We sell training equipment from a catalogue to police and army bomb-disposal schools.
They need a small remote-controlled tracked robot with a five-joint arm and a gripper, to practise on inert devices. We expect to sell 100 a year.

1. It must pass between rows of seats. Without the arm it may be 850 mm long and 550 mm wide, over everything.
2. Two people carry it, so it may weigh 40 kg without the operator's unit. Each point made for lifting or towing must take 320 N.
3. It drives at 1 m/s or more on the flat, and climbs and holds on a 25 degree ramp. It stands with 60 mm clear under its body and rides over 20 mm stones without throwing a track.
4. The arm reaches at least 450 mm from shoulder to fingertips and holds 0.2 kg at full stretch. It picks objects off the floor ahead of the tracks.
5. The gripper takes objects up to 80 mm wide without squeezing them out.
6. One person works it from another room with a hand-held unit that shows live pictures of the way ahead and of the gripper, also in the dark.
7. The supply is 24 V. One charge lasts 0.7 h at an average draw of 450 W. Our chargers plug into a two-pole socket that fits a 16 mm panel hole.
8. A stop button on the robot cuts power to everything that moves. The pictures stay on, and movement returns only when the operator resets it.
9. It works outdoors in showers and wet grass, and the inside of the body stays dry.
10. A school's technician changes the battery within ten minutes, with hex keys.
11. We are a sheet-metal and machining shop. We make no moulds or casting patterns, and two fitters do the assembly.

---

**What the ramp, the lift and the stretched arm ask**

At the 40 kg limit, a 25 degree ramp pulls back with 392 N × sin 25° = 166 N. Rolling drag may add a tenth of the weight, so the tracks need about 205 N together. The mass budget is 28.7 kg without the operator's unit. Added up from their volumes and catalogue weights, the pieces come nearer 33 kg, so 320 N on one grip is about the whole robot. For the arm, the worst case is full stretch, level, with 0.2 kg in the fingers.

**A narrow body between the tracks**

The body could sit above the tracks or between them. Above 200 mm tracks, the same body would put the shoulder at about 425 mm. An arm of 505 mm would then reach only 273 mm forward at floor level. Between the tracks the shoulder is at 297 mm and that figure is 408 mm, so the body goes between.

It is a welded box, 254 mm wide and 148 mm high. The sides are 2 mm S355, and the belly and deck are 1.5 mm DC01. Two lids close on a raised rim with 6 mm foam squeezed to 4 mm. The battery lies low at the rear, against the weight of motors and arm in front.

**Two motors in 250 mm**

Each gearmotor is 119 mm long, so two face to face leave 12 mm of the inside width. With one in place, 131 mm remains. A second motor with even a 20 mm shaft end needs 139 mm to go straight in. I therefore buy motors with hollow outputs and push a keyed 14 mm shaft in from outside.

That shaft runs in two 6002 bearings in a housing on the wall, which keeps track pull off the gearbox. At peak torque the sprocket pulls with about 370 N, 45 mm outside the middle of the outer bearing: 370 × 45 / 331 mm³ = 50 MPa of bending in C45 steel.

A 13-tooth sprocket at 25 mm pitch moves the track 325 mm a turn. At 240 rpm that is 1.3 m/s. The rated 7.2 N m gives 7.2 / 0.0517 = 139 N a track, or 278 N together.

**Five sprung wheels a side**

Fixed wheels would lift the body over every stone. Each twin wheel instead hangs on a steel bell crank, with 26 mm of upward travel and 7 mm down. A tension spring lies flat above it: in the middle, 58 N × 26 / 55 = 27 N at the wheel, a fifth of the weight sprung on one side. The end wheels have stiffer springs, because the weight lies forward and track tension lifts the ends.

The cranks sit between two 4 mm aluminium plates, so a whole track frame is built on the bench. Five M6 bolts hold it to 6 mm discs welded inside the wall. A sprung idler takes up the slack that rising wheels leave.

**The arm stands at the front**

With its shoulder over the middle of the body, the arm would reach only 63 mm past the tracks at floor level. I put it on the front lid, 97 mm behind the tracks' front end. With the upper arm 6 degrees above level, the forearm 54 degrees down and the hand vertical, the fingers meet the floor about 160 mm ahead of the tracks.

A belt to the elbow from a servo in the base would take 0.165 kg × 9.81 × 0.16 m = 0.26 N m off the shoulder, but add pulleys and a tensioner. The servos stay at the joints.

- **Base:** the shoulder can stall at 16.2 N m. Through the servo's 5.9 mm spline that would be about 800 MPa, so a 50 x 66 mm four-point bearing carries the arm and the servo only turns it.
- **Shoulder:** it needs an estimated 3.9 N m, of which the payload is 1.0. A standard servo stalls at 3.2. The large double-shaft one stalls at 16.2, and I rate every servo at a quarter of stall: 4.05 N m.
- **Elbow:** about 2 N m against 4.05.
- **Wrist:** about 0.7 N m against 0.85.
- **Roll:** rated 0.5 N m, with the load near its axis.

The links are 16 x 1.5 mm 6061 tubes. At stall the plain tube sees 16,200 / 227 mm³ = 71 MPa, and the section through its screw holes about 100 MPa. The link forks are 4 mm thick because one horn may take the whole stall torque. That twists the crossbar at about 97 MPa; at 3 mm it would be about 170, beyond the shear yield of 5052.

**Jaws that stay parallel**

Jaws on single pivots, 94 mm long, would stand 25 degrees open each at 80 mm and push a smooth object out. Parallel links keep the fingers square from shut to 102 mm. One servo turns a gear sector that drives its partner. At its rated 0.5 N m, each jaw presses with at least 0.5 / (2 × 0.044) = 5.7 N. The control board holds the current there.

**Supply, stop and leads**

The pack holds 24 V × 15 Ah = 360 Wh. The stop button breaks the coil of a contactor that feeds all eight drives, and the track brakes then close. Radio and cameras have their own way from the fuse holder.

One loom leaves a sealed socket in the front lid and follows the arm, with slack at each joint and a plug for each of the five servos above the base. Tracks, motors, servos, cameras, radio and power modules are bought. The control board is our own.

**How 100 a year are made**

Sheet pieces are laser-cut and bent, which needs no dies of their own. Posts, pins, hubs and axles are turned from bar. Wheels are turned from nylon and sprockets milled from it, since moulds are ruled out. Idler sliders are milled acetal.

**Building and opening it**

The hull is welded and coated first. Then come motors and drive shafts, the finished track frames, the tracks, and the electrics. The arm is built on the front lid and goes on as one unit; the hinged rear lid follows. Leads under the front lid are long enough to lift it 250 mm and unplug it in sight. For the battery, the technician undoes two lid screws, two strap screws and two plugs.

**Against the brief**

The model does not yet have one change that is sure to be needed: sealed versions of the bought parts that stand in the rain (point 9). Others named below depend on tests or on the buyer's answers.

1. Size: met, 798 mm long, 813 mm with the idlers fully out, and 494 mm wide over the axle ends.
2. Mass: met by estimate, 28.7 kg budgeted and about 33 kg added up piece by piece. The bars across tail and nose see 53 MPa each (320 × 250 / 4 / 375 mm³). The lid handle's stiffener sees 95 MPa (160 × 80 / 135 mm³). The handle's 6 mm rod sees about 155 MPa with the load spread along its grip (160 × 20.5 / 21.2 mm³). Yield lies at 235, 355 and about 205 MPa, so by these sums all three points hold 320 N. The bare underside of the nose has no grip, so the front carrier has a bar there too, welded through ears of the sides as at the tail. It stands ahead of the tracks, 201 mm up, with 29 mm for the fingers behind it. At the tail bar's 112 mm its ears would run 6 mm into the foot of a 25 degree ramp with the front wheels at full bump, and at 150 mm the wrist's cradle would strike the bar once the base turned the plumb forearm by about 11 degrees. At 201 mm the ears clear the ramp by about 75 mm, and the forearm, hanging from a level upper arm, passes in front while the base points ahead. Turned more than about 19 degrees, it strikes the bar.
3. Speed: met, 1.3 m/s. Ramp: the pull is met; track grip and brake holding are to be tested. Clearance: met, 70 mm standing, though 44 mm with all wheels at full bump. Stones: to be tested. The front spring's hooks reach about 1,150 MPa at full bump, so their life needs a test too.
4. Reach: met, 505 mm with the jaws shut. Payload: to be tested, since the estimate leaves only 4% in hand at the shoulder. Floor pick-up: met. On a side slope above about 10 degrees the stretched arm overloads the base servo and must be folded. Whether the schools can work so is still to be asked of the buyer; if not, the base needs a stronger servo.
5. Opening: met, 102 mm. Hold: to be tested; 0.2 kg needs a friction of 0.17 at the bare fingers.
6. Operation and the picture ahead: met by the hand-held unit and two cameras with lamps; range to be tested. The nose's bar begins 35 degrees below its camera's axis, so at most it shows at the foot of the picture. The fingertips lie about 26 degrees below the wrist camera's axis, so the picture of the gripper is to be tested too.
7. Charge: met with a new pack, 315 Wh used of 360. Worn below 88%, it misses the 0.7 h: its maker must state the capacity at 19 A and with age, and a larger pack may be needed. The charge socket fits its 16 mm hole.
8. Stop: the cut is met by wiring; the operator's reset is the control board's task and is to be tested. The arm has no brakes, so it sinks and lets go of its load. That stays open: unless the buyer agrees to it, the arm's joints and claw need brakes.
9. Rain: missed; the whole robot is to be tested once the arm is sealed. The arm's servos stand in the open and are the weak point. Before release they and their plugs must be bought in sealed versions; if those are heavier, the shoulder's 3.9 N m has to be worked out again. The stop button, main switch, charge socket, aerials and camera heads are specified without a sealing class too, and need one.
10. Battery change: to be timed.
11. Shop limits: no moulds or patterns is met, since none of our own pieces is moulded or cast. That two fitters can build 100 a year isn't shown; the hours for one robot have to be worked out.

No hard stop keeps the arm off the nose camera and the bar below it; the controller has to. Its limits are still to be set and tested, and with the power cut they can't hold a sinking arm; that takes the brakes of point 8 or a hard stop.

design.py (build123d, millimetres) builds the pieces and their assembly, and ends with product, the parts list, where each made piece names the folder of its shop programs. Its other words: bodies: what moves as one, the first standing still; joins: how the copies of a body hold; joints: a tree, each at 0 in the pose drawn; stops: copies that meet at the end of a range; loops: pins that close a linkage; couples: gears, screws, belts and cables; springs: their two ends; cables: drawn only; order: each copy with the way it comes from, and how far; show: about six seconds of the product at work; beside: lies by the product; yearly: how many are made in a year; spec: the ratings, loads, sizes and flows of such a product; drives: what moves each axis; tools: tool points with their payload. Part 1 of 4:

FILE: design.py
"""Tracked EOD robot with a five-joint servo arm. x is forward, y to its left, z up."""

import math
from collections import defaultdict

from build123d import *


# ---- Hull
HULL_Y, SIDE_T, SKIN_T, SKIN_R = 127, 2, 1.5, 2  # half width, side wall, deck and belly, their bend radius
DECK_X, DECK_Z = 305, 220
NOSE_X, NOSE_TOP, NOSE_LOW = 339, 190, 126
BELLY_X, BELLY_Z, SEAM_DROP = 295, 72, 16  # the underside, and the weld seam below the nose
INNER_Y = HULL_Y - SIDE_T
EDGE_BREAK = 0.3  # milled at 45 degrees on both faces of the hull's sides and the outer plates; the lids are tumbled
MEMBER_XS, MEMBER_W, MEMBER_H, MEMBER_T = (-215, -45, 125), 36, 15, 1.5  # cross members
MEMBER_HOLE_X, MEMBER_HOLE_Y, MEMBER_WINDOW, MEMBER_WINDOW_YS = 7, 60, 18, (30, 82, 106)
MEMBER_TOP = BELLY_Z + SKIN_T + MEMBER_H
LID_X, LID_Y, LID_T, LID_H, LID_SEAM, LID_GAP = 236, 112, 2, 16, -12, 1
LID_TOP, LID_SKIRT = DECK_Z + LID_H, 15.5
LID_SCREW_X, LID_SCREW_Z, LID_FRONT_SCREW_Y = 14, DECK_Z + 5, 70  # side screws: each way from the seam
LID_HOLE = 5  # wide for M4, so that the gasket's squeeze can be set
VENT_X, VENT_Y, VENT_D, VENT_PITCH = -204, 68, 4, 16  # two groups of six holes in the rear lid
MEMBRANE = (28, 52, 0.3)  # stuck on all round under each group; it passes air and no water
DRAIN_XS, DRAIN_HOLE = (-265, -130, 40, 200), 12  # a plugged drain in each bay of the belly
COAMING_T, COAMING_H, COAMING_Y = 5, 10, LID_Y - LID_T - 0.5  # the rim under the lids
HATCH_BACK, HATCH_FRONT, HATCH_Y = -221, LID_X - LID_T - COAMING_T, COAMING_Y - COAMING_T
BRIDGE_W, BRIDGE_T = 24, 2
GASKET_W, GASKET_T, GASKET_Y = 9, 6, 108  # foam, squeezed by a third
HANDLE_X, HANDLE_SPAN, HANDLE_H, HANDLE_D, HANDLE_R, HANDLE_THREAD = -32, 64, 24, 6, 9, 7
STIFFENER_X, STIFFENER_W, STIFFENER_H, STIFFENER_Y = -36, 22, 12, 97  # a channel under the handle takes the robot's weight out to the lid's screws, at 95 MPa
CARRY_AT, CARRY_D, CARRY_WALL, CARRY_PLAY = (-382, 112), 20, 1.5, 0.4  # a bar across the tail, within the tracks' outline, to carry and tow by
CARRY_EAR_ROOT, CARRY_EAR_W = (-320, 135), 30  # it is welded through an ear of each side
NOSE_CARRY_AT, NOSE_EAR_ROOT = (376, 201), (316, 180)  # a second bar ahead of the nose, above the foot of a ramp and behind the forearm when that hangs straight ahead
HINGE_L, HINGE_LEAF, HINGE_T, HINGE_K, HINGE_HOLE_X = 40, 12.5, 1, 4.2, 6.5  # butt hinge 40 x 25
HINGE_Y, HINGE_X, HINGE_HOLE_Y, HINGE_HOLE, HINGE_SINK, HINGE_SCREW = 68, -LID_X - HINGE_K / 2, 13, 3.3, 5.3, 5
CORD_STUD, CORD_SCREW_X, CORD_D, EYE_T, EYE_L = (-118, 93), -100, 1.5, 1, 11  # two cords check the open lid
LOOM_AT, LOOM_D = (150, 76), 9.2  # the arm's loom plugs into the front lid behind the turntable
BULKHEAD_D, BULKHEAD_FLATS, BULKHEAD_L, BULKHEAD_PLAY = 28, 26.6, 18, 0.4  # sealed 26-pole panel socket, M28 x 1
BULKHEAD_FLANGE, BULKHEAD_BACK, BULKHEAD_NUT = (38, 3), (24, 12), (33, 3)  # diameter or flats, and length
LOOM_RING, LOOM_GRIP, LOOM_ELBOW, LOOM_GLAND = (32, 14), 10, (22, 22), (16, 14)  # its angled plug: coupling ring, length of thread, body and cord grip
NOSE_LEAD_AT, NOSE_LEAD_HOLE, NOSE_LEAD_D = (252, 0), 12, 4
TAIL_Z = 158  # height of the tail's fittings; their y and panel holes follow
STOP_Y, SWITCH_Y, CHARGE_Y = 0, -52, 52
STOP_HOLE, SWITCH_HOLE, CHARGE_HOLE, AERIAL_HOLE = 16.2, 12.2, 16.2, 6.5
SWITCH_PIVOT, SWITCH_TILT, LID_OPEN = 7.5, 11, 100
LID_AERIAL, LID_AERIAL_TURN = (13, -78), 70  # two whips fold flat for carrying and stand upright for work; one lies across the front lid
TAIL_AERIAL = (-98, 180)  # and one across the tail: y, z
WHIP_L, WHIP_D, KNUCKLE_Z, KNUCKLE_BALL, KNUCKLE_NECK = 130, 7, 8, 7, 4

# ---- Tracks and wheels; w is measured outward from the middle of a track
TRACK_Y, TRACK_W, TRACK_T, TRACK_PITCH = 198, 90, 6, 25
RIB_H, RIB_W, RIB_TAPER = 7, 8, 13
LUG_H, LUG_BASE, LUG_TIP, LUG_W = 7, 9, 6, 8
GUIDE_H, GUIDE_TIP, GUIDE_PLAY = 12, 4, 1.5  # two rows of horns run between the halves of the twin wheels
WHEEL_D, IDLER_D, WHEEL_W, WHEEL_IN, WHEEL_BOSS, WHEEL_BORE = 70, 92, 16, 20, 16, 11
SLEEVE_NOSE, SLEEVE_COLLAR, SLEEVE_BORE, SLEEVE_PRESS = (12, 1), (15, 1.5), 8.1, 0.09  # a steel sleeve in each half takes the nut's load
WHEEL_Z, WHEEL_XS = RIB_H + TRACK_T + WHEEL_D / 2, (-227, -132, -23, 86, 195)
IDLER_AT, SPROCKET_AT = (-348, 141), (283, 131)
SPROCKET_D, SPROCKET_TEETH, SPROCKET_W, SPROCKET_IN = 98, 13, 26, 19
GAP_R, GAP_DEPTH, GAP_FLARE, GAP_W = 4.5, 9, 18, LUG_W + 1  # behind the gaps a plain drum guides the lugs
POCKET_D, POCKET_DEPTH, SPROCKET_PCD, SPROCKET_PILOT = 62, 20, 40, 26
DOWEL, DOWEL_AT, SPROCKET_RING_T = (6, 14), (-SPROCKET_PCD / 2, 0), 3  # a dowel clocks each half, and a ring spreads its screws' load
AXLE_D, AXLE_HALF, AXLE_COLLAR, AXLE_THREAD = 8, 49, 11, 15
AXLE_UNDER = 0.025  # the zinc takes 0.012 of it, and the bearings slide on
WHEEL_WASHER = (8.4, 24, 2)  # ISO 7093: bore, outside, thickness
B608 = (8, 22, 7, 12.5)  # ball bearing: bore, outside, width, inner ring
HUB_HALF, HUB_D, HUB_COLLAR, HUB_WAIST = 11.5, 28, 31, 19
HUB_BOND, HUB_END_PLAY = 0.15, 0.3  # the hub is bonded into its arm, between a collar and a circlip
HUB_CLIP = (26.6, 1.6, 1.5, 3.2, 4.2)  # DIN 471 28 x 1.5: groove, its width, ring's thickness, width and gap
SEAT_W = HUB_HALF - B608[2]  # where the two wheel bearings stop

# ---- Track frame; places at a wheel station are measured from the road wheel's centre
FRAME_T, FRAME_GAP = 4, 24
FRAME_IN, FRAME_OUT = FRAME_GAP / 2, FRAME_GAP / 2 + FRAME_T
FRAME_OUTLINE = [(-228, 136, 4), (-234, 163, 5), (-353, 163, 6), (-353, 120, 6), (-334, 120, 4), (-290, 80, 14), (-206, 78, 5), (-194, 66, 7), (-172, 78, 12), (214, 78, 8), (232, 100, 16)]  # x, z, corner radius
FRAME_TOP, OUTER_NOSE, INNER_NOSE = FRAME_OUTLINE[0][1], (212, 44), (226, 8)  # where the top edge begins: x, corner radius
SCALLOP, SCALLOP_R, REAR_SCALLOP, REAR_SCALLOP_R = (24, 28), 22, (11, 24), 12
WINDOW_FROM, WINDOW_TO, WINDOW_W = (-72, 68), (-56, 56), 12
PIVOT, STANDOFF_AT, SPACER_AT = (-55, 43), (-14, 61), (-84, 66)
ANCHOR = (17, 81)  # of the spring, on the inner plate
INNER_WINDOW, INNER_WINDOW_W = ((-62, 68), (-36, 68)), 20  # lightens the inner plate
BUMP_SCREWS, BUMP_R, BUMP_POST_D = ((-26, 41), (-5, 43.5)), 7, 7
BUMP_PAD = ((-27, 38), (-11, 33))  # centres of the stop's lower corners: the crank's back lands here, and squeezes the rubber (70 Shore A) over its last 5 degrees
SIGHT_HOLES, SIGHT_D = ((-113, 129), (20, 127), (86, 122), (96, 129), (189, 125)), 4  # spare holes
ARM_T, ARM_IN, ARM_W, ARM_SAG, ARM_EYE, ARM_BOSS = 5, 5.5, 14, 10, 17.5, 11  # the bell crank
LEVER_L, LEVER_ANGLE, LEVER_R, DROOP_UP = 26, 100, 7, 25  # hanging free, the lever meets the droop stud's buffer so far up
DROOP_ANGLE, BUMP_ANGLE = 8, 24  # from the height at which the robot stands: 7 of rebound and 26 of bump at the wheel
PIVOT_D, PIVOT_PLAY, BUSH_D, BUSH_COLLAR, BUSH_HALF = 10, 0.08, 13, 16, 11.7  # pressing takes 0.03 of the play
SPACER_D, STUD_D, STUD_L = 9, 8, FRAME_IN - ARM_IN
BUFFER_D, BUFFER_L, BUFFER_BOND = 13, 6, 0.1  # a rubber ring bonded on each droop stud
STANDOFF_D, STANDOFF_FOOT, STANDOFF_NOSE = 15, (20, 6), 11  # one at each wheel; its nose parts the plates, and one bolt clamps both to the hull
SPIGOT_D, SPIGOT_PLAY = 12, 0.4  # one spigot is pressed into the inner plate, the other pilots in the hull's wall
FRAME_BOLT, FRAME_WASHER = 100, (6.4, 12, 1.6)  # M6; ISO 7089
WALL_DISC_D, WALL_DISC_T = 32, 6  # tapped, and welded inside the wall, over which it spreads a standoff's load
STANDOFF_L = TRACK_Y - FRAME_OUT - HULL_Y
# Tension springs, wound without initial tension: wire, outside, coils, free length. Free and fitted lengths are both inside the hooks.
# The weight lies forward and the track's tension lifts the end wheels, so the ends have stiffer springs and the robot stands level.
WHEEL_SPRINGS = {
    "Rear spring": (2.8, 16, 19, 78.5),  # 14.3 N/mm: 34 N hanging, 86 N standing, 238 N at bump
    "Spring": (2.2, 14, 24, 75),  # 6 N/mm: 36, 58 and 122 N
    "Front spring": (2.8, 16, 18, 75),  # 15.1 N/mm: 89, 144 and 304 N
}
STATION_SPRINGS = ("Rear spring", "Spring", "Spring", "Spring", "Front spring")
SPRING_W = (ARM_IN - FRAME_IN) / 2  # midway between the inner plate and the crank
SPRING_PIN_D, SPRING_PIN_L, SPRING_PIN_BORE, HOOK_GROOVE, GROOVE_W = 9, 12, 4.2, 7, 3.4
SLIDER_L, SLIDER_H, SLIDER_TAPER = 74, 30, (20, 9)  # from the idler's axle forward; the underside rises over the rear spring
SLIDER_KEYS, KEY_R = ((15, 24, 18), (62, 74, 6)), 1.5  # two keys a side run in the plates: from, to, height; their corners
SLIDER_PLAY, SLIDER_PRESS = 0.3, 0.08  # in the plates; on the bearings
SLIDER_HALF, KEY_TOP = FRAME_IN - SLIDER_PLAY / 2, FRAME_OUT - SLIDER_PLAY / 2
IDLER_SPRING, SPRING_POCKET = (1.8, 15, 19, 98), (16, 43)  # round the bolt, in the slider; 2.4 N/mm: 88 N, which is 50 N in the track
TAKE_UP, RECOIL = 15, 3  # the idler takes up the 26 that all five wheels free at bump; under the drive's pull it backs onto the bolt's tip
DRAW_IN = 18  # with the bolt run back, the idler gives the track 33 of slack, which lifts the horns over it
BLOCK_AT, BLOCK_L, BLOCK_Z, BLOCK_HOLES, TENSION_BOLT = (-241.5, 144), 27, (-9, 19), ((-8.5, 13), (1.5, 13)), 110  # on the bolt's axis; from and to
BLOCK_HALF = FRAME_IN - 0.05
SKID_TOP, SKID_W, SKID_R = 34, 18, 10  # the block's crown stands between the horns, and catches a bouncing top run before they reach the plates
PRESS, RUN = 0.04, 0.05  # interference of press fits and play of running fits, on the shaft
SEAT_PRESS = 0.01  # bearing seats are M7; shoulders locate the rings

# ---- Track drive
MOTOR_D, MOTOR_STEPS, MOTOR_PILOT, MOTOR_PCD = 80, (48, 52, 19), 40, 62  # gearbox, motor, brake
SADDLE_YS, SADDLE_BACK, SADDLE_FOOT, SADDLE_TIP, SADDLE_PLAY = (40, 108), 235, 291, (313, 100), 0.4  # two ribs carry each motor in line with its housing
B6002 = (15, 32, 9, 20.4)
SEAL = (20, 35, 7)
HOUSING_Y, HOUSING_FLANGE, HOUSING_D, HOUSING_STEPS = HULL_Y - 4, 76, 42, (4, 6, 33)
HOUSING_SEATS, HOUSING_WAIST = (12, 26, 35.5), 28  # ends of the inner seat, the waist and the outer seat
SHAFT_Y, SHAFT_D, SHAFT_STEPS = 95, 14, (28.5, 34.5, 16, 47)  # gearbox end, journal, collar, hub end
KEY_W, KEY_L, KEY_DEPTH, KEYWAY_TO, KEY_ZS = 5, 25, 3, 9.3, (14.5, 95)  # DIN 6885 A 5 x 5
SHAFT_CLIP, CIRCLIP_Z = (14.3, 1.1, 1, 2.2, 3.3), 31  # DIN 471 15 x 1
CAP_D, CAP_T = 22, 5
DRIVE_HUB_D, DRIVE_HUB_SPIGOT, DRIVE_HUB_FLANGE, DRIVE_HUB_WAIST, SHAFT_THREAD = 52, 5, 11, 28, 12

# ---- Electrics
TRAY_X, TRAY_H, TRAY_T = (-219, -46), 20, 1.5
BATTERY_X, BATTERY_SIZE, STRAP_W, STRAP_FOOT = -130, (134, 140, 78), 30, 14
FOAM_L, FOAM_T, FOAM_SQUEEZE = 60, 6, 2  # the pad between strap and battery
SIDE_PAD, SIDE_PAD_Z, SIDE_GAP = (STRAP_W, 12, 3), 11.5, 2  # four more take up the pack's tolerance
TRAY_Y = BATTERY_SIZE[1] / 2 + SIDE_GAP
STRAP_H = BATTERY_SIZE[2] + FOAM_T - FOAM_SQUEEZE + TRAY_T
DECK_PLATE_X, DECK_PLATE_Y, DECK_PLATE_T = (-44, 176), 92, 3
DECK_PLATE_TOP = MEMBER_TOP + DECK_PLATE_T
EAR_T, EAR_L, SOCKET_H = 2, 9, 6  # mounting ears and keyed sockets of the bought units
BULLET, XT60, XT30 = (11, 11), (16, 8.5), (10.5, 5.5)  # power sockets: one pole for 100 A; two poles for 60 A and for 30 A
XH2, XH3, XH4, XH8, GH8, SMA = (7.5, 6), (10, 6), (12.5, 6), (22.5, 6), (13.5, 4.5), (7, 7)  # JST XH for signals, JST GH for video, coax
PH2, MICRO_FIT2 = (6, 4.5), (9.7, 4.5)  # JST PH for the gauge, Molex Micro-Fit 3.0 for the claw: no two-pole lead of the board fits another's socket
MOTOR_SOCKET, LOOM_SOCKET = (14, 20), (40, 9)  # three 30 A poles and seven small ones; 26 poles in two rows, 5 A a pin
SERVO_PLUG, LARGE_PLUG, PLUG_IN, PLUG_OUT = (10, 5), (12, 7), 5, 6  # three poles, keyed by two cut corners; so far in and out of a servo's case
CAMERA_SOCKET, CAMERA_PLUG = (8, 4), (10, 20)  # M8 x 1 round connector, eight poles
CONVERTER_SIZE, CONVERTER_PLUGS = (76, 46, 26), {"in": (-20, 0, XT30), "out": (20, 0, XT30)}
UNITS = {  # length, width, height; place (x, y, turn) on the electronics plate; sockets on top
    "Servo converter": (CONVERTER_SIZE, (8, 69, 0), CONVERTER_PLUGS),
    "Large servo converter": (CONVERTER_SIZE, (8, 21, 0), CONVERTER_PLUGS),
    "Contactor": ((58, 40, 40), (8, -64, 0), {"in": (-11, 10, BULLET), "out": (-2, -12, BULLET), "coil": (12, 12, XH2)}),
    "Fuse holder": ((76, 32, 26), (8, -20, 0), {"plus": (-22, 9, BULLET), "minus": (-8, 9, BULLET), "drives": (7, 9, BULLET), "ground": (21, 9, BULLET),
                                                "switch": (-22, -9, XT30), "return": (-3, -9, XT30), "charge": (19, -9, XT30)}),
    "Camera converter": ((58, 28, 18), (62, 34, 90), {"in": (-13, 0, XT30), "out": (13, 0, XT30)}),
    "Distribution block": ((90, 30, 26), (63, -44, 90), {"plus": (-28, 8, BULLET), "minus": (-10, 8, BULLET), "large": (8, 8, XT30), "servo": (26, 8, XT30),
                                                         "gauge": (-28, -8, PH2), "right": (-4, -8, XT60), "left": (20, -8, XT60)}),
    "Receiver": ((70, 48, 16), (102, 57, 90), {"tail": (19, 16, SMA), "lid": (-19, 16, SMA), "bus": (-12, -16, XH4), "video": (12, -16, GH8)}),
    "Video hub": ((58, 28, 14), (159, 58, 90), {"radio": (10, 7, GH8), "nose": (10, -7, GH8), "wrist": (-10, -7, GH8), "supply": (-10, 7, XH3)}),
    "Arm terminal": ((96, 26, 16), (127, -79, 0), {"servo": (-32, 8, XT30), "large": (-17, 8, XT30), "video": (0, 8, GH8), "pulse": (26, 8, XH8), "base": (-28, -6, XH3), "claw": (-14, -6, MICRO_FIT2), "loom": (14, -6, LOOM_SOCKET)}),
}
DRIVER_SIZE, DRIVER_AT, DRIVER_PLUGS = (104, 54, 26), (90, 160), {"power": (-16, 0, XT60), "signal": (8, 0, XH4), "motor": (33, 0, MOTOR_SOCKET)}
BOARD_SIZE, BOARD_AT, BOARD_HOLES, BOARD_LIFT = (84, 60, 1.6), (125, -10), (76, 52), 8
BOARD_PLUGS = {"supply": (-24, 24), "radio": (0, 24), "left": (22, 24), "stop": (-37, -8), "coil": (-37, 8), "right": (22, -24), "arm": (-4, -24), "gauge": (-26, -24), "claw": (37, -12)}

# ---- Cameras
CAMERA_D, CAMERA_W, CAMERA_H, CAMERA_TOP_W, CAMERA_SHOULDER = 28, 106, 47, 86, 27
CAMERA_CHIN = (4, 2, 9)  # a ramp below the face: how far it stands out, its height in front and at the face
LAMP_Y, LAMP_Z, LAMP_D, LENS_D, CAMERA_SCREW_Y, CAMERA_BACK_Z = 38, 24, 19, 13, 17, 12
NOSE_CAMERA_AT = (301, 230)  # middle of its underside
NOSE_BRACKET_W, NOSE_BRACKET_H, NOSE_BRACKET_FOOT, NOSE_BRACKET_SCREW = 56, 42, 22, (14, 18)

# ---- Arm
SHEET, BEND_R = 2, 2  # the brackets
FORK_T, CRADLE_T = 4, 3  # the link forks, whose web takes a large servo's stall torque from one horn, and the elbow's cradle
FORK_PLAY = 0.5  # a servo's idler disc floats so far on its pin: the fork goes on freely, and its screws draw the disc out
CRADLE_PLAY = 0.3  # between a cradle's legs and the servo, and between the wrist's two forks; the screws close it
J1_X, J2_AHEAD, J2_Z = 204, 44, 297
UPPER_L, FORE_L = 160, 164
UPPER_ANGLE, FORE_ANGLE, WRIST_ANGLE = 104, 15, -6  # above level
POST_D, POST_L, POST_R, POST_ANGLES = 7, 23, 53, (75, 133, 227, 285)
RING_D, RING_T, RING_LIP, RING_PLATE_HOLE = 120, 12, 62, 61
SLEW = (50, 66, 8, 58)  # four-point thin section bearing: bore, outside, width, ball circle
RING_Z = LID_TOP + POST_L + SHEET
DISC_D, DISC_T, DISC_TOP, DISC_NECK, HORN_POCKET = 94, 3, 16, 54, 2
HORN_BORE, DISC_THREADS = (6, 5), (5, 7)  # counterbores for the horn's screws; depth of the M3 threads above and below
CLAMP_D, CLAMP_BORE, CLAMP_PCD = 54, 31, 41
BASE_SERVO_LIFT = 10
CRADLE_SCREWS = [(x, y) for x in (-6, 19) for y in (-14, 14)]  # from the turntable's axis
SERVO_L, SERVO_W, SERVO_NOSE, SERVO_UP, SERVO_DOWN = 40.4, 20, 10.1, 10, 26.7  # standard servo, from the ears' underside
SERVO_EARS, SERVO_EAR_T, SERVO_HOLES, HORN_TOP = 54.5, 2.5, (49.5, 10), 17
SERVO_MID = SERVO_NOSE - SERVO_L / 2
EAR_HOLES = [(SERVO_MID + a * SERVO_HOLES[0] / 2, b * SERVO_HOLES[1] / 2) for a in (-1, 1) for b in (-1, 1)]
NOSE_SOCKET_Z, TAIL_SOCKET_Z = -13, -22  # the claw's two servos have their socket in the nose, the base servo in the tail
HORN_D, HORN_PCD, HORN_T = 20, 14, 5
BIG_SERVO, BIG_NOSE, BIG_HORN, BIG_PCD, BIG_HORN_T = (65, 48, 30), 15, 26, 19, 6  # double-shaft servos: length, width along the shaft, height
STALL = {"Base": 3.2, "Large": 16.2, "Wrist": 3.4, "Claw": 2}  # N m; stretched level with its payload, the arm asks 3.9 of the shoulder
BIG_HOLES = [(x, z) for x in (-22, -44) for z in (-10, 10)]
SMALL_SERVO, SMALL_NOSE, SMALL_HOLES = (40, 40, 20), 10, [(-17, 5), (-25, -5)]
BIG_SPAN, SMALL_SPAN = BIG_SERVO[1] + 2 * BIG_HORN_T + FORK_PLAY, SMALL_SERVO[1] + 2 * HORN_T + FORK_PLAY  # inside the forks
FORK_REACH, FORK_W, FORK_HOLES = 38, 34, ((29, -8), (29, 8))
SHOULDER_CRADLE, ELBOW_CRADLE, WRIST_CRADLE = (-56, -15), (63, 15, 32), (56, 12, 28)  # from and to; or base, leg's end, width
TUBE_D, TUBE_WALL, TUBE_SCREW = 16, 1.5, 7
FLANGE_D, FLANGE_T, FLANGE_PCD, PLUG_L, PILOT_D, PILOT_L = 27, 5, 21, 14, 8, 1.5
PLUG_D = TUBE_D - 2 * TUBE_WALL - 0.3  # bonded into the raw bore
TUBE_FROM = FORK_REACH + FORK_T + FLANGE_T
UPPER_TUBE_L, FORE_TUBE_L = UPPER_L - ELBOW_CRADLE[0] - FLANGE_T - TUBE_FROM, FORE_L - WRIST_CRADLE[0] - FLANGE_T - TUBE_FROM
TIE_AT, TIE_SLANT, TIE_SIZE, LOOM_OFF = (61, 87), 30, (2.5, 1), 13.5  # ties hold the loom to each tube
WRAP_TIES, WRAP_BITE = ((0, 0), (2, 0), (4, -2.5)), 0.4  # three more close its wrap: station after the loop, mm along; they bite so far into it
WRIST_W, ROLL_REACH, MAST_REACH, MAST_HOLES = 28, 31, 52, ((26, 0), (37, 0))
MAST_SPAN = SMALL_SPAN + 2 * SHEET + CRADLE_PLAY

# ---- Claw; x from the roll horn forward
CLAW_Z, CLAW_WEB_Y, CLAW_EAR = 31, 21, (41, 16)  # inside of the two frame plates; the web, and its wing for the servo's ear
CLAW_PLAN = [(24, 21, 3), (40, 44, 6), (54, 44, 6), (66, 22, 6)]  # x, y, corner radius
GEAR_AT, LINK_OFFSET, LINK_L, LINK_W, LINK_EYE = (56, 16), (-10, 22), 44, 7, 4.5
CLAW_SHUT, CLAW_ANGLE, CLAW_OPEN = -14, -10, 66  # the links' angle outward
GEAR_MODULE, GEAR_TEETH, GEAR_BACKLASH, GEAR_HUB, GEAR_FIRST, GEAR_CUT = 2, 16, 0.4, 10.5, -56.25, 6
LINK_Z, LINK_PIN, PIVOT_HEAD, PIVOT_SHOULDER, PIVOT_NUT_L = 28.6, 5, 7, 2.6, 3
CRANK_D, CRANK_SEAT, CRANK_THREAD = 7, 1.9, 8  # a shaft ties each jaw's two outer links, so that its lower fingers press as the upper ones do
CRANK_BUSH = (6, 8, 3.8)  # shoulder, head, length
FINGER_Z, FINGER_GAP = 17, 12  # underside of the inner fingers; room within a pair
CLAW_POST_D, CLAW_POST_THREAD, SPACER_BORE = 5, 10, 3.2
FINGER_PLAN = [(-4.5, -4.6, 4), (7, -4.6, 4), (15, 6, 6), (36, 3, 4), (40, -5.3, 1), (50, -5.3, 1), (48, 2, 6), (36, 11, 6), (16, 18.5, 10), (-17, 28.5, 4.2)]  # from the inner pivot
FINGER_POST, JOGGLE = (14, 12), (23, 35, 3)  # joggle: from, to, rise
CLAW_SERVO_Z = LINK_Z - HORN_TOP
SHELF_X, SHELF_Y, SHELF_FLANGE, SHELF_SCREW, SHELF_SLANT = 70, 37, 15, (12, 24), (29, 53)  # the slanted edge clears the left shaft: from, to
CHEEK_X, CHEEK_Y, CHEEK_Z = 37, -28, -23  # the shelf's flange that covers the servo

# ---- Controller: x across the face, y up it, z out of it
PAD_SIZE, PAD_AT, PAD_LEAN, PAD_YAW = (210, 150, 46), (461, -250), 28, -3
SCREEN, SCREEN_Y, STICK_AT, STICK_D = (144, 79), 51, (62, 120), 44
MAST_AT, MAST_D, MAST_L = (77, -14), 14, 182
PAD_SWITCH_AT, PAD_EDGE = (93, -14), 7
PAD_BEZEL, PAD_SEAM, PAD_LAMPS, MAST_RING = (160, 88), -14, (6.5, 143), (14, 5)  # glass round the screen; the shells' seam; pitch and height of four lamps
PAD_DIAL, PAD_DIAL_AT = (14, 8), (124, -34)  # a thumb wheel on each side: y, z

# ---- Standard fasteners: head diameter, head height, key; nuts: across flats, height, height with the insert
BUTTON_HEADS = {3: (5.7, 1.65, 2), 4: (7.6, 2.2, 2.5), 5: (9.5, 2.75, 3), 6: (10.5, 3.3, 4), 8: (14, 4.4, 5)}
CAP_HEADS = {3: (5.5, 3, 2.5), 4: (7, 4, 3), 5: (8.5, 5, 4), 6: (10, 6, 5), 8: (13, 8, 6)}
NUTS = {3: (5.5, 2.4, 4), 4: (7, 3.2, 5), 8: (13, 6.8, 9.2)}
PITCH = {3: 0.5, 4: 0.7, 5: 0.8, 6: 1, 8: 1.25}
CLINCH = {3: (4.2, 6.3, 1.5), 4: (5.4, 7.9, 2)}  # self-clinching nuts: hole, body, height
STUD_LENGTH = 10  # self-clinching studs M3
CLEAR = {3: 3.4, 4: 4.5, 5: 5.5, 6: 6.6, 8: 9}
CLOSE = {3: 3.1, 4: 4.1}  # drilled in a jig after bending, where the screws set the claw's gears to their centres

FOOT = (Align.CENTER, Align.CENTER, Align.MIN)
SIDES = {"right": -1, "left": 1}


# ---------------------------------------------------------------- features that many pieces share
def polar(radius, angle):
    return radius * math.cos(math.radians(angle)), radius * math.sin(math.radians(angle))


def bolt_circle(diameter, start=45):
    return [polar(diameter / 2, start + 90 * k) for k in range(4)]


def plus(a, b):
    return a[0] + b[0], a[1] + b[1]


def station(x, point):
    return x + point[0], WHEEL_Z + point[1]


def rounded(corners):
    """A face through corners (x, y, radius)."""
    with BuildSketch(mode=Mode.PRIVATE) as face:
        Polygon(*[c[:2] for c in corners], align=None)
        for x, y, radius in corners:
            if radius:
                fillet(face.vertices().sort_by_distance((x, y, 0))[0], radius)
    return face.sketch.face() if face.sketch.face().normal_at().Z > 0 else -face.sketch.face()


def strip(points, thick=SHEET, radius=BEND_R):
    """The section of a bent strip: one face runs through the points, and the metal lies to its left."""
    line = [Vector(*p) for p in points]
    left = [(b - a).normalized().rotate(Axis.Z, 90) for a, b in zip(line, line[1:])]
    pairs = list(zip(left[:1] + left, left + left[-1:]))
    other = [p + (m + n) * (thick / (1 + m.dot(n))) for p, (m, n) in zip(line, pairs)]
    turn = [round(m.cross(n).Z, 6) for m, n in pairs]
    near = [(p.X, p.Y, t and radius + thick * (t > 0)) for p, t in zip(line, turn)]
    far = [(p.X, p.Y, t and radius + thick * (t < 0)) for p, t in zip(other, turn)]
    return rounded(near + far[::-1])


def circles(points, diameter):
    """Round holes in the open sketch."""
    with Locations(*points):
        Circle(diameter / 2, mode=Mode.SUBTRACT)


def slot(a, b, width, mode=Mode.ADD):
    SlotCenterPoint(((a[0] + b[0]) / 2, (a[1] + b[1]) / 2), b, width, mode=mode)


def through(plane, points, diameter, length=600):
    """Holes square to the plane, length / 2 each way from it."""
    with Locations(plane), Locations(*points):
        Cylinder(diameter / 2, length, mode=Mode.SUBTRACT)


def tapped(plane, points, thread, depth):
    """Blind threads into the plane, with the core hole three pitches deeper."""
    with Locations(plane), Locations(*points):
        Hole(thread / 2, depth)
        Hole(round(thread - PITCH[thread], 1) / 2, depth + 3 * PITCH[thread])


def rounds(*steps, start=0, mode=Mode.ADD):
    """Cylinders end to end along z, each as (diameter, length)."""
    for diameter, length in steps:
        with Locations((0, 0, start)):
            Cylinder(diameter / 2, length, align=FOOT, mode=mode)
        start += length


def rims(piece, *places):
    """The round edges about z at (diameter, z)."""
    edges = piece.edges().filter_by(GeomType.CIRCLE)
    return [e for e in edges for d, z in places if abs(e.radius - d / 2) < 0.05 and (e.arc_center - Vector(0, 0, z)).length < 0.01]


def servo_window():
    """The window for a standard servo."""
    with BuildSketch(mode=Mode.PRIVATE) as window:
        with Locations((SERVO_MID, 0)):
            RectangleRounded(SERVO_L + 0.6, SERVO_W + 0.6, 0.5)
    return window.sketch


def underside(z=0):
    return Plane((0, 0, z), (1, 0, 0), (0, 0, -1))


# ---------------------------------------------------------------- hull
SEAM_AT = (NOSE_X - (NOSE_X - BELLY_X) * SEAM_DROP / (NOSE_LOW - BELLY_Z), NOSE_LOW - SEAM_DROP)
NOSE_BRACKET_X = NOSE_CAMERA_AT[0] - CAMERA_D / 2
NOSE_BRACKET_HOLES = [(NOSE_BRACKET_X - NOSE_BRACKET_SCREW[0], s * NOSE_BRACKET_SCREW[1]) for s in (-1, 1)]
STANDOFFS = [station(x, STANDOFF_AT) for x in WHEEL_XS]
DRAINS = [(x, 0) for x in DRAIN_XS]
HANDLE_HOLES = [(HANDLE_X, s * HANDLE_SPAN / 2) for s in (-1, 1)]
HINGE_DECK_HOLES = [(HINGE_X - HINGE_HOLE_X, a * HINGE_Y + b * HINGE_HOLE_Y) for a in (-1, 1) for b in (-1, 1)]
HINGE_LID_HOLES = [(a * HINGE_Y + b * HINGE_HOLE_Y, DECK_Z + HINGE_K / 2 + HINGE_HOLE_X) for a in (-1, 1) for b in (-1, 1)]
POSTS = [polar(POST_R, angle) for angle in POST_ANGLES]
MEMBER_HOLES = [(a * MEMBER_HOLE_X, b * MEMBER_HOLE_Y) for a in (-1, 1) for b in (-1, 0, 1)]
TRAY_SCREWS = (MEMBER_XS[0] + MEMBER_HOLE_X, MEMBER_XS[1] - MEMBER_HOLE_X)
TRAY_HOLES = [(x, s * MEMBER_HOLE_Y) for x in TRAY_SCREWS for s in (-1, 0, 1)]
DECK_PLATE_SCREWS = [(x + MEMBER_HOLE_X, s * MEMBER_HOLE_Y) for x in MEMBER_XS[1:] for s in (-1, 1)]
CORD_STUDS = [(CORD_STUD[0], s * CORD_STUD[1]) for s in (-1, 1)]
BOARD_POSTS = [(a * BOARD_HOLES[0] / 2, b * BOARD_HOLES[1] / 2) for a in (-1, 1) for b in (-1, 1)]


def both_ends(points):
    """The points, and after them their mirror images about x = 0."""
    return points + [(-x, *rest) for x, *rest in points[::-1]]


def ear_holes(size):
    return [(s * (size[0] - EAR_L) / 2, 0) for s in (-1, 1)]


def unit_place(name):
    x, y, turn = UNITS[name][1]
    return Pos(x, y, DECK_PLATE_TOP) * Rot(0, 0, turn)


def make_hull_side():
    corners = both_ends([(BELLY_X, BELLY_Z), (NOSE_X, NOSE_LOW), (NOSE_X, NOSE_TOP), (DECK_X, DECK_Z)])
    with BuildPart() as side:
        with BuildSketch():
            add(rounded([(x, z, SKIN_R + SKIN_T) for x, z in corners]))
            slot(CARRY_EAR_ROOT, CARRY_AT, CARRY_EAR_W)
            slot(NOSE_EAR_ROOT, NOSE_CARRY_AT, CARRY_EAR_W)
            circles([CARRY_AT, NOSE_CARRY_AT], CARRY_D + CARRY_PLAY)
            circles([SPROCKET_AT], MOTOR_PILOT + 0.2)
            circles([plus(SPROCKET_AT, p) for p in bolt_circle(MOTOR_PCD)], CLEAR[6])
            circles(STANDOFFS, SPIGOT_D + SPIGOT_PLAY)
            circles([plus(DRIVER_AT, p) for p in ear_holes(DRIVER_SIZE)], 3)  # studs for a motor driver
        extrude(amount=SIDE_T)
    return side.part


def make_hull_belly():
    with BuildPart() as belly:
        with BuildSketch(Plane.XZ):
            add(strip(both_ends([(-SEAM_AT[0], SEAM_AT[1]), (-BELLY_X, BELLY_Z)]), SKIN_T, SKIN_R))
        extrude(amount=INNER_Y, both=True)
        through(Plane.XY, DRAINS, DRAIN_HOLE)
    return belly.part


def make_carrying_bar():
    return ring(CARRY_D - 2 * CARRY_WALL, CARRY_D, 2 * HULL_Y)


def make_hull_deck():
    tail = Plane.YZ.offset(-NOSE_X)
    top = Plane.XY.offset(DECK_Z)
    with BuildPart() as deck:
        with BuildSketch(Plane.XZ):
            add(strip(both_ends([SEAM_AT, (NOSE_X, NOSE_LOW), (NOSE_X, NOSE_TOP), (DECK_X, DECK_Z)]), SKIN_T, SKIN_R))
        extrude(amount=INNER_Y, both=True)
        with BuildSketch(top):
            with Locations(((HATCH_BACK + HATCH_FRONT) / 2, 0)):
                RectangleRounded(HATCH_FRONT - HATCH_BACK, 2 * HATCH_Y, 3)
        extrude(amount=-SKIN_T, mode=Mode.SUBTRACT)
        through(top, HINGE_DECK_HOLES + NOSE_BRACKET_HOLES, CLINCH[3][0], 10)
        through(top, [NOSE_LEAD_AT], NOSE_LEAD_HOLE, 10)
        for y, hole in ((STOP_Y, STOP_HOLE), (SWITCH_Y, SWITCH_HOLE), (CHARGE_Y, CHARGE_HOLE)):
            through(tail, [(y, TAIL_Z)], hole, 10)
        through(tail, [TAIL_AERIAL], AERIAL_HOLE, 10)
    return deck.part


def make_cross_member():
    with BuildPart() as member:
        with BuildSketch(Plane.XZ):
            add(strip(both_ends([(MEMBER_W / 2, 0), (MEMBER_W / 2, MEMBER_H)]), MEMBER_T))
        extrude(amount=INNER_Y, both=True)
        through(Plane.XY, MEMBER_HOLES, CLINCH[4][0])
        through(Plane.XY, [(0, s * y) for s in (-1, 1) for y in MEMBER_WINDOW_YS], MEMBER_WINDOW)
    return member.part


def make_motor_saddle():
    floor = BELLY_Z + SKIN_T
    with BuildPart() as rib:  # the motor slides forward along its ledge until it nests
        with BuildSketch():
            add(rounded([(SADDLE_BACK, floor, 0), (SADDLE_FOOT, floor, 0), (*SADDLE_TIP, 1), (SADDLE_BACK, SADDLE_TIP[1], 0)]))
            slot(SPROCKET_AT, plus(SPROCKET_AT, (-MOTOR_D, 0)), MOTOR_D + SADDLE_PLAY, Mode.SUBTRACT)
        extrude(amount=SIDE_T)
    return rib.part


def make_coaming_rail():
    with BuildPart() as rail:
        with BuildSketch():
            with Locations((HATCH_BACK - COAMING_T, 0)):
                Rectangle(HATCH_FRONT - HATCH_BACK + 2 * COAMING_T, COAMING_H, align=Align.MIN)
            circles([(LID_SEAM + s * LID_SCREW_X, LID_SCREW_Z - DECK_Z) for s in (-1, 1)], 4)  # M4
            circles([(CORD_SCREW_X, LID_SCREW_Z - DECK_Z)], 3)  # M3
        extrude(amount=COAMING_T)
    return rail.part


def make_rear_coaming_bar():
    with BuildPart() as bar:
        Box(2 * HATCH_Y, COAMING_H, COAMING_T, align=(Align.CENTER, Align.MIN, Align.MIN))
    return bar.part


def make_front_coaming_bar():
    with BuildPart() as bar:
        add(make_rear_coaming_bar())
        through(Plane.XY, [(s * LID_FRONT_SCREW_Y, LID_SCREW_Z - DECK_Z) for s in (-1, 1)], 4)  # M4
    return bar.part


def make_coaming_bridge():
    with BuildPart() as bridge:  # both gaskets land on it under the lids' seam
        Box(BRIDGE_W, 2 * HATCH_Y, BRIDGE_T, align=FOOT)
    return bridge.part


def lid(seam, way):
    """A lid from the seam to its end, which lies that way along x, with skirts on three sides."""
    low, bend = LID_TOP - LID_SKIRT, LID_T + BEND_R
    with BuildPart() as pan:
        with BuildSketch(Plane.YZ.offset(seam)):
            add(strip(both_ends([(LID_Y, low), (LID_Y, LID_TOP)]), LID_T))
        extrude(amount=way * (LID_X - bend - 1) - seam)
        with BuildSketch(Plane.XZ):
            add(strip([(way * LID_X, low), (way * LID_X, LID_TOP), (way * (LID_X - 2 * bend), LID_TOP)][::way], LID_T))
        extrude(amount=LID_Y - bend - 1, both=True)
    return pan.part


def make_rear_lid():
    vents = [(VENT_X + row * VENT_PITCH / 2, s * (VENT_Y + (k + row / 4) * VENT_PITCH)) for s in (-1, 1) for row in (-1, 1) for k in (-1, 0, 1)]
    with BuildPart() as cover:
        add(lid(LID_SEAM - LID_GAP, -1))
        through(Plane.XZ, [(LID_SEAM - LID_SCREW_X, LID_SCREW_Z)], LID_HOLE)
        through(Plane.YZ.offset(-LID_X), HINGE_LID_HOLES, CLINCH[3][0], 10)
        through(Plane.XY, HANDLE_HOLES, CLEAR[3])
        through(Plane.XY, vents, VENT_D)
        through(Plane.XY, CORD_STUDS, 3)  # flush studs
    return cover.part


def make_lid_stiffener():
    with BuildPart() as rib:  # its web lies under z = 0
        with BuildSketch(Plane.XZ):
            add(strip(both_ends([(STIFFENER_W / 2, -STIFFENER_H), (STIFFENER_W / 2, 0)]), LID_T))
        extrude(amount=STIFFENER_Y, both=True)
        through(Plane.XY, [(x - STIFFENER_X, y) for x, y in HANDLE_HOLES], CLEAR[3])
    return rib.part


def make_front_lid():
    with BuildPart() as cover:
        add(lid(LID_SEAM + LID_GAP, 1))
        through(Plane.XZ, [(LID_SEAM + LID_SCREW_X, LID_SCREW_Z)], LID_HOLE)
        through(Plane.YZ.offset(LID_X), [(s * LID_FRONT_SCREW_Y, LID_SCREW_Z) for s in (-1, 1)], LID_HOLE, 10)
        through(Plane.XY, [plus((J1_X, 0), p) for p in POSTS], CLEAR[4])
        through(Plane.XY, [plus((J1_X, 0), p) for p in EAR_HOLES], CLEAR[3])
        through(Plane.XY, [LID_AERIAL], AERIAL_HOLE)
        with BuildSketch(Plane.XY.offset(LID_TOP)):
            with Locations(LOOM_AT):
                Circle((BULKHEAD_D + BULKHEAD_PLAY) / 2)
                Rectangle(2 * BULKHEAD_D, BULKHEAD_FLATS + BULKHEAD_PLAY, mode=Mode.INTERSECT)
        extrude(amount=-LID_T, mode=Mode.SUBTRACT)
        with BuildSketch(Plane.XY.offset(LID_TOP)):  # the base servo hangs through here, sealed round with silicone
            with Locations((J1_X, 0)):
                add(servo_window())
        extrude(amount=-LID_T, mode=Mode.SUBTRACT)
    return cover.part


def gasket(back, front):
    with BuildPart() as foam:
        with BuildSketch():
            with Locations(((back + front) / 2, 0)):
                RectangleRounded(front - back, 2 * GASKET_Y, 2)
                RectangleRounded(front - back - 2 * GASKET_W, 2 * (GASKET_Y - GASKET_W), 3, mode=Mode.SUBTRACT)
        extrude(amount=GASKET_T)
    return foam.part


def make_rear_gasket():
    return gasket(HATCH_BACK - COAMING_T - 2, LID_SEAM - LID_GAP - 1)


def make_front_gasket():
    return gasket(LID_SEAM + LID_GAP + 1, LID_X - LID_T - BEND_R)


def make_handle():
    with BuildPart() as handle:
        with BuildLine(Plane.YZ) as path:
            FilletPolyline(*both_ends([(HANDLE_SPAN / 2, 0), (HANDLE_SPAN / 2, HANDLE_H)]), radius=HANDLE_R)
        with BuildSketch():
            with Locations((0, HANDLE_SPAN / 2)):
                Circle(HANDLE_D / 2)
        sweep(path=path.line)
        tapped(underside(), [(0, s * HANDLE_SPAN / 2) for s in (-1, 1)], 3, HANDLE_THREAD)
    return handle.part


def make_nose_bracket():
    back = -NOSE_BRACKET_FOOT
    camera_z = NOSE_CAMERA_AT[1] - DECK_Z
    with BuildPart() as bracket:
        with BuildSketch(Plane.XZ):
            add(strip([(back, 0), (0, 0), (0, NOSE_BRACKET_H)]))
        extrude(amount=NOSE_BRACKET_W / 2, both=True)
        fillet(bracket.edges().filter_by(Axis.X).group_by(Axis.Z)[-1] + bracket.edges().filter_by(Axis.Z).group_by(Axis.X)[0], 3)
        through(Plane.XY, [(x - NOSE_BRACKET_X, y) for x, y in NOSE_BRACKET_HOLES], CLEAR[3])
        through(Plane.YZ, [(s * CAMERA_SCREW_Y, camera_z + CAMERA_BACK_Z) for s in (-1, 1)], CLEAR[3], 10)
        through(Plane.YZ, [(0, camera_z + CAMERA_BACK_Z)], 12, 10)  # for the camera's lead
    return bracket.part


def make_battery_tray():
    with BuildPart() as tray:
        with BuildSketch(Plane.YZ.offset(TRAY_X[0])):
            add(strip(both_ends([(-TRAY_Y - TRAY_T, TRAY_H), (-TRAY_Y - TRAY_T, 0)]), TRAY_T, TRAY_T))
        extrude(amount=TRAY_X[1] - TRAY_X[0])
        fillet(tray.edges().filter_by(Axis.Y).group_by(Axis.Z)[-1], 3)
        through(Plane.XY, TRAY_HOLES, CLEAR[4])
    return tray.part


def make_battery_strap():
    half = BATTERY_SIZE[0] / 2 + TRAY_T + SIDE_GAP
    with BuildPart() as strap:
        with BuildSketch(Plane.XZ):
            add(strip(both_ends([(half + STRAP_FOOT, TRAY_T), (half, TRAY_T), (half, STRAP_H)]), TRAY_T, TRAY_T))
        extrude(amount=STRAP_W / 2, both=True)
        through(Plane.XY, [(x - BATTERY_X, 0) for x in TRAY_SCREWS], CLEAR[4])
    return strap.part


def make_battery_pad():
    with BuildPart() as pad:
        Box(FOAM_L, STRAP_W, FOAM_T, align=FOOT)
    return pad.part


def make_side_pad():
    with BuildPart() as pad:
        Box(*SIDE_PAD, align=FOOT)
    return pad.part


def make_electronics_plate():
    with BuildPart() as plate:
        with BuildSketch():
            with Locations((sum(DECK_PLATE_X) / 2, 0)):
                RectangleRounded(DECK_PLATE_X[1] - DECK_PLATE_X[0], 2 * DECK_PLATE_Y, 5)
            circles(DECK_PLATE_SCREWS, CLEAR[4])
            circles([plus(BOARD_AT, p) for p in BOARD_POSTS], 3)  # M3
            with Locations(BOARD_AT):
                RectangleRounded(BOARD_HOLES[0] - 12, BOARD_HOLES[1] - 12, 4, mode=Mode.SUBTRACT)
            for name, (size, (x, y, turn), _) in UNITS.items():
                with Locations(Pos(x, y) * Rot(0, 0, turn)):
                    circles(ear_holes(size), 3)  # M3
                    if "converter" not in name:  # the converters give their heat to the plate
                        RectangleRounded(size[0] - 2 * EAR_L - 6, size[1] - 12, 4, mode=Mode.SUBTRACT)
        extrude(amount=DECK_PLATE_T)
    return plate.part


def make_control_board():
    with BuildPart() as board:
        with BuildSketch():
            Rectangle(*BOARD_SIZE[:2])
            circles(BOARD_POSTS, 3.2)
        extrude(amount=BOARD_SIZE[2])
    return board.part


# ---------------------------------------------------------------- track frame and suspension
LEVER_TIP = plus(PIVOT, polar(LEVER_L, LEVER_ANGLE))
DROOP_STUD = plus(plus(PIVOT, polar(DROOP_UP, LEVER_ANGLE - DROOP_ANGLE)), polar(LEVER_R + BUFFER_D / 2, LEVER_ANGLE - DROOP_ANGLE - 90))
SPRING_L = math.dist(LEVER_TIP, ANCHOR) + HOOK_GROOVE  # inside the hooks, as the robot stands
PIN_GROOVE_Z = ARM_IN - SPRING_W + GROOVE_W / 2  # the groove's far flank, from the seat of a pin or an anchor
HUB_GROOVE_Z = ARM_IN - HUB_END_PLAY
WHEEL_BACK = HUB_HALF + SLEEVE_NOSE[1] + SLEEVE_COLLAR[1]
SPACERS = [station(x, SPACER_AT) for x in WHEEL_XS[2:]]
BLOCK_SCREWS = [plus(BLOCK_AT, p) for p in BLOCK_HOLES]
BOLT_RISE = BLOCK_AT[1] - IDLER_AT[1]
POCKET_FLOOR = IDLER_AT[0] + SLIDER_L - SPRING_POCKET[1]
IDLER_SPRING_L = BLOCK_AT[0] - BLOCK_L / 2 - POCKET_FLOOR


def at_stations(*points):
    return [station(x, p) for x in WHEEL_XS for p in points]

def side_plate_blank(nose):
    """The outline and the holes that the outer and the inner plate share; the top edge begins at the nose: x, corner radius."""
    with BuildSketch(mode=Mode.PRIVATE) as plate:
        add(rounded([*FRAME_OUTLINE, (nose[0], FRAME_TOP, nose[1])]))
        circles([station(x, SCALLOP) for x in WHEEL_XS[1:]], 2 * SCALLOP_R)
        circles([station(WHEEL_XS[0], REAR_SCALLOP)], 2 * REAR_SCALLOP_R)
        circles(at_stations(PIVOT), CLEAR[6])
        circles(SPACERS + BLOCK_SCREWS, CLEAR[5])
        circles(at_stations(*BUMP_SCREWS), CLEAR[4])
        for (start, end, high), back in zip(SLIDER_KEYS, (2 * TAKE_UP, TAKE_UP)):  # the rear way is open, and passes the idler's boss; the front one ends the travel
            with Locations(plus(IDLER_AT, (start - back, 0))):
                RectangleRounded(back + end - start + DRAW_IN, high + SLIDER_PLAY, 1, align=(Align.MIN, Align.CENTER), mode=Mode.SUBTRACT)
    return plate.sketch


def make_outer_plate():
    with BuildPart() as plate:
        with BuildSketch():
            add(side_plate_blank(OUTER_NOSE))
            circles(STANDOFFS, CLEAR[6])
            circles(SIGHT_HOLES, SIGHT_D)
            circles(at_stations(DROOP_STUD), CLEAR[5])
            for x in WHEEL_XS[2:]:
                slot(station(x, WINDOW_FROM), station(x, WINDOW_TO), WINDOW_W, Mode.SUBTRACT)
        extrude(amount=FRAME_T)
    return plate.part


def make_inner_plate():
    with BuildPart() as plate:
        with BuildSketch():
            add(side_plate_blank(INNER_NOSE))
            circles(STANDOFFS, SPIGOT_D)
            circles(at_stations(ANCHOR), CLEAR[4])
            for x in WHEEL_XS[1:]:
                slot(*[station(x, p) for p in INNER_WINDOW], INNER_WINDOW_W, Mode.SUBTRACT)
        extrude(amount=FRAME_T)
    return plate.part


def tapped_sleeve(diameter, length, thread):
    with BuildPart() as sleeve:
        rounds((diameter, length))
        chamfer(rims(sleeve, (diameter, 0), (diameter, length)), 0.3)
        Hole(thread / 2)
    return sleeve.part


def make_plate_spacer():
    return tapped_sleeve(SPACER_D, FRAME_GAP, 5)


def make_pivot_pin():
    return tapped_sleeve(PIVOT_D - PIVOT_PLAY, FRAME_GAP, 6)


def make_bump_post():
    return tapped_sleeve(BUMP_POST_D, FRAME_GAP, 4)


def make_droop_stud():
    return tapped_sleeve(STUD_D, STUD_L, 5)


def make_droop_buffer():
    return ring(STUD_D + BUFFER_BOND, BUFFER_D, BUFFER_L)


def groove(root, width, top):
    """A groove round the open part, from z = top downward."""
    with BuildSketch(Plane.XZ, mode=Mode.PRIVATE) as section:
        with Locations((root / 2, top)):
            Rectangle(root / 4, width, align=(Align.MIN, Align.MAX))
    revolve(section.sketch, Axis.Z, mode=Mode.SUBTRACT)


def spring_post(bore):
    """It is screwed down on z = 0, and a hook lies in its groove."""
    with BuildPart() as post:
        add(tapped_sleeve(SPRING_PIN_D, SPRING_PIN_L, bore))
        groove(HOOK_GROOVE, GROOVE_W, PIN_GROOVE_Z)
    return post.part


def make_spring_anchor():
    return spring_post(4)  # M4


def make_spring_pin():
    return spring_post(SPRING_PIN_BORE)  # its screw passes through it into the lever's tip


def make_wall_disc():
    with BuildPart() as disc:
        rounds((WALL_DISC_D, WALL_DISC_T))
        Hole(3)  # M6
    return disc.part


def make_frame_standoff():
    seat, pilot, foot = FRAME_T - 0.2, SIDE_T - 0.2, STANDOFF_FOOT[0]
    nose = FRAME_T + FRAME_GAP
    with BuildPart() as standoff:  # the inner plate lies on z = 0
        rounds((STANDOFF_NOSE, nose - seat), (SPIGOT_D + PRESS, seat), (STANDOFF_D, STANDOFF_L - STANDOFF_FOOT[1]), STANDOFF_FOOT, (SPIGOT_D, pilot), start=-nose)
        chamfer(rims(standoff, (STANDOFF_NOSE, -nose), (SPIGOT_D, -seat), (SPIGOT_D, STANDOFF_L + pilot), (foot, STANDOFF_L)), 0.3)
        Hole(CLEAR[6] / 2)
    return standoff.part


def make_swing_arm():
    chord = Vector(*PIVOT)
    belly = chord / 2 + chord.normalized().rotate(Axis.Z, 90) * ARM_SAG
    with BuildPart() as arm:
        with BuildSketch():
            with BuildLine(mode=Mode.PRIVATE) as spine:
                ThreePointArc((0, 0), belly, PIVOT)
            SlotArc(spine.edge(), ARM_W)
            Circle(ARM_EYE)
            with Locations(PIVOT):
                Circle(ARM_BOSS)
            slot(PIVOT, LEVER_TIP, 2 * LEVER_R)
            circles([(0, 0)], HUB_D + HUB_BOND)
            circles([PIVOT], BUSH_D)
            circles([LEVER_TIP], 4)  # M4
        extrude(amount=ARM_T)
    return arm.part


def make_arm_bush():
    seat = BUSH_HALF + ARM_IN + ARM_T
    with BuildPart() as bush:
        rounds((BUSH_D + PRESS, seat), (BUSH_COLLAR, 2 * BUSH_HALF - seat))
        Hole(PIVOT_D / 2)
        chamfer(rims(bush, (BUSH_D, 0), (BUSH_COLLAR, 2 * BUSH_HALF), (PIVOT_D, 0), (PIVOT_D, 2 * BUSH_HALF)), 0.3)
    return bush.part


def wheel_bearing_seats(half, press=SEAT_PRESS):
    """Two 608 seats and the waist between them in the open part, which reaches half each way along z."""
    seat = (B608[1] - press, half - SEAT_W)
    rounds(seat, (HUB_WAIST, 2 * SEAT_W), seat, start=-half, mode=Mode.SUBTRACT)


def make_wheel_hub():
    seat = HUB_HALF + ARM_IN + ARM_T
    with BuildPart() as hub:
        rounds((HUB_D, seat), (HUB_COLLAR, 2 * HUB_HALF - seat), start=-HUB_HALF)
        groove(*HUB_CLIP[:2], HUB_GROOVE_Z)
        wheel_bearing_seats(HUB_HALF)
        chamfer(rims(hub, (HUB_D, -HUB_HALF), (HUB_COLLAR, HUB_HALF), (B608[1], -HUB_HALF), (B608[1], HUB_HALF)), 0.4)
    return hub.part


def make_axle():
    journal = (AXLE_D - AXLE_UNDER, AXLE_HALF - SEAT_W)
    with BuildPart() as axle:  # M8 at both ends
        rounds(journal, (AXLE_COLLAR, 2 * SEAT_W), journal, start=-AXLE_HALF)
        chamfer(rims(axle, (AXLE_D, -AXLE_HALF), (AXLE_D, AXLE_HALF)), 0.8)
    return axle.part


def make_wheel_sleeve():
    face = WHEEL_IN + WHEEL_W
    with BuildPart() as sleeve:  # its nose bears on the inner ring, and the washer on its far end
        rounds(SLEEVE_NOSE, SLEEVE_COLLAR, (WHEEL_BORE + SLEEVE_PRESS, face - WHEEL_BACK), start=HUB_HALF)
        through(Plane.XY, [(0, 0)], SLEEVE_BORE)
        chamfer(rims(sleeve, (WHEEL_BORE + SLEEVE_PRESS, face), (SLEEVE_BORE, HUB_HALF)), 0.3)
    return sleeve.part


def wheel(diameter):
    """Half of a twin wheel; z is measured from the middle of the track, and the boss lies on the sleeve's collar."""
    face = WHEEL_IN + WHEEL_W
    with BuildPart() as disc:
        rounds((WHEEL_BOSS, WHEEL_IN - WHEEL_BACK), (diameter, WHEEL_W), start=WHEEL_BACK)
        through(Plane.XY, [(0, 0)], WHEEL_BORE)
        chamfer(rims(disc, (diameter, WHEEL_IN), (diameter, face)), 1.5)
        chamfer(rims(disc, (WHEEL_BORE, WHEEL_BACK)), 0.3)
    return disc.part


def make_road_wheel():
    return wheel(WHEEL_D)


def make_idler_wheel():
    return wheel(IDLER_D)


def tension_spring(name):
    wire, outside, _, _ = WHEEL_SPRINGS[name]
    eye = outside - 2 * wire
    with BuildPart() as spring:  # the coils are drawn as a tube
        rounds((outside, SPRING_L - 2 * eye), start=wire + eye)
        Hole(eye / 2)
        with Locations((0, 0, wire + eye / 2), (0, 0, wire + SPRING_L - eye / 2)):
            Torus((eye + wire) / 2, wire / 2, rotation=(90, 0, 0))
    return spring.part


def make_spring():
    return tension_spring("Spring")


def make_rear_spring():
    return tension_spring("Rear spring")


def make_front_spring():
    return tension_spring("Front spring")


def make_idler_spring():
    wire, outside, _, _ = IDLER_SPRING
    return ring(outside - 2 * wire, outside, IDLER_SPRING_L)  # a compression spring, its coils drawn as a tube


def make_bump_stop():
    with BuildPart() as rubber:
        with BuildSketch():
            Polygon(*BUMP_PAD, *BUMP_SCREWS[::-1], align=None)
            offset(amount=BUMP_R)
            circles(BUMP_SCREWS, BUMP_POST_D)
        extrude(amount=FRAME_IN, both=True)
    return rubber.part


def make_idler_slider():
    half, (knee, low) = SLIDER_H / 2, SLIDER_TAPER
    with BuildPart() as slider:
        with BuildSketch():
            add(rounded([(0, -half, 0), (knee, -half, 10), (SLIDER_L, -low, 2), (SLIDER_L, half, 2), (0, half, 0)]))
            Circle(half)
        extrude(amount=SLIDER_HALF, both=True)
        with BuildSketch():
            for start, end, high in SLIDER_KEYS:
                with Locations(((start + end) / 2, 0)):
                    RectangleRounded(end - start, high, KEY_R)
        extrude(amount=KEY_TOP, both=True)
        with Locations(Plane.YZ.offset(SLIDER_L)), Locations((BOLT_RISE, 0)):
            Hole(SPRING_POCKET[0] / 2, SPRING_POCKET[1])
        wheel_bearing_seats(SLIDER_HALF, SLIDER_PRESS)
        chamfer(rims(slider, *[(B608[1] - SLIDER_PRESS, s * SLIDER_HALF) for s in (-1, 1)]), 0.4)
    return slider.part


def make_tension_block():
    low, high = BLOCK_Z
    with BuildPart() as block:
        with BuildSketch():
            add(rounded(both_ends([(BLOCK_L / 2, low, 1), (BLOCK_L / 2, SKID_TOP, SKID_R)])))
            circles(BLOCK_HOLES, 5)  # M5
        extrude(amount=BLOCK_HALF, both=True)
        with Locations(*[(0, high, s * (SKID_W + FRAME_GAP) / 2) for s in (-1, 1)]):  # a lane for each row of horns
            Box(BLOCK_L, SKID_TOP, FRAME_GAP, align=(Align.CENTER, Align.MIN, Align.CENTER), mode=Mode.SUBTRACT)
        through(Plane.YZ, [(0, 0)], 8)  # M8
    return block.part


# ---------------------------------------------------------------- track and its drive
TRACK_WHEELS = [(SPROCKET_AT, SPROCKET_D / 2), (IDLER_AT, IDLER_D / 2), ((WHEEL_XS[0], WHEEL_Z), WHEEL_D / 2), ((WHEEL_XS[-1], WHEEL_Z), WHEEL_D / 2)]
CORD = SPROCKET_TEETH * TRACK_PITCH / math.tau - SPROCKET_D / 2  # the pitch line, outside the track's inner face


def run_angle(a, b):
    """The direction in which the track's straight run from wheel a to wheel b faces outward."""
    (p, r), (q, s) = a, b
    return math.degrees(math.atan2(q[1] - p[1], q[0] - p[0]) - math.acos((r - s) / math.dist(p, q))) % 360


RUNS = [run_angle(a, b) for a, b in zip(TRACK_WHEELS, TRACK_WHEELS[1:] + TRACK_WHEELS[:1])]
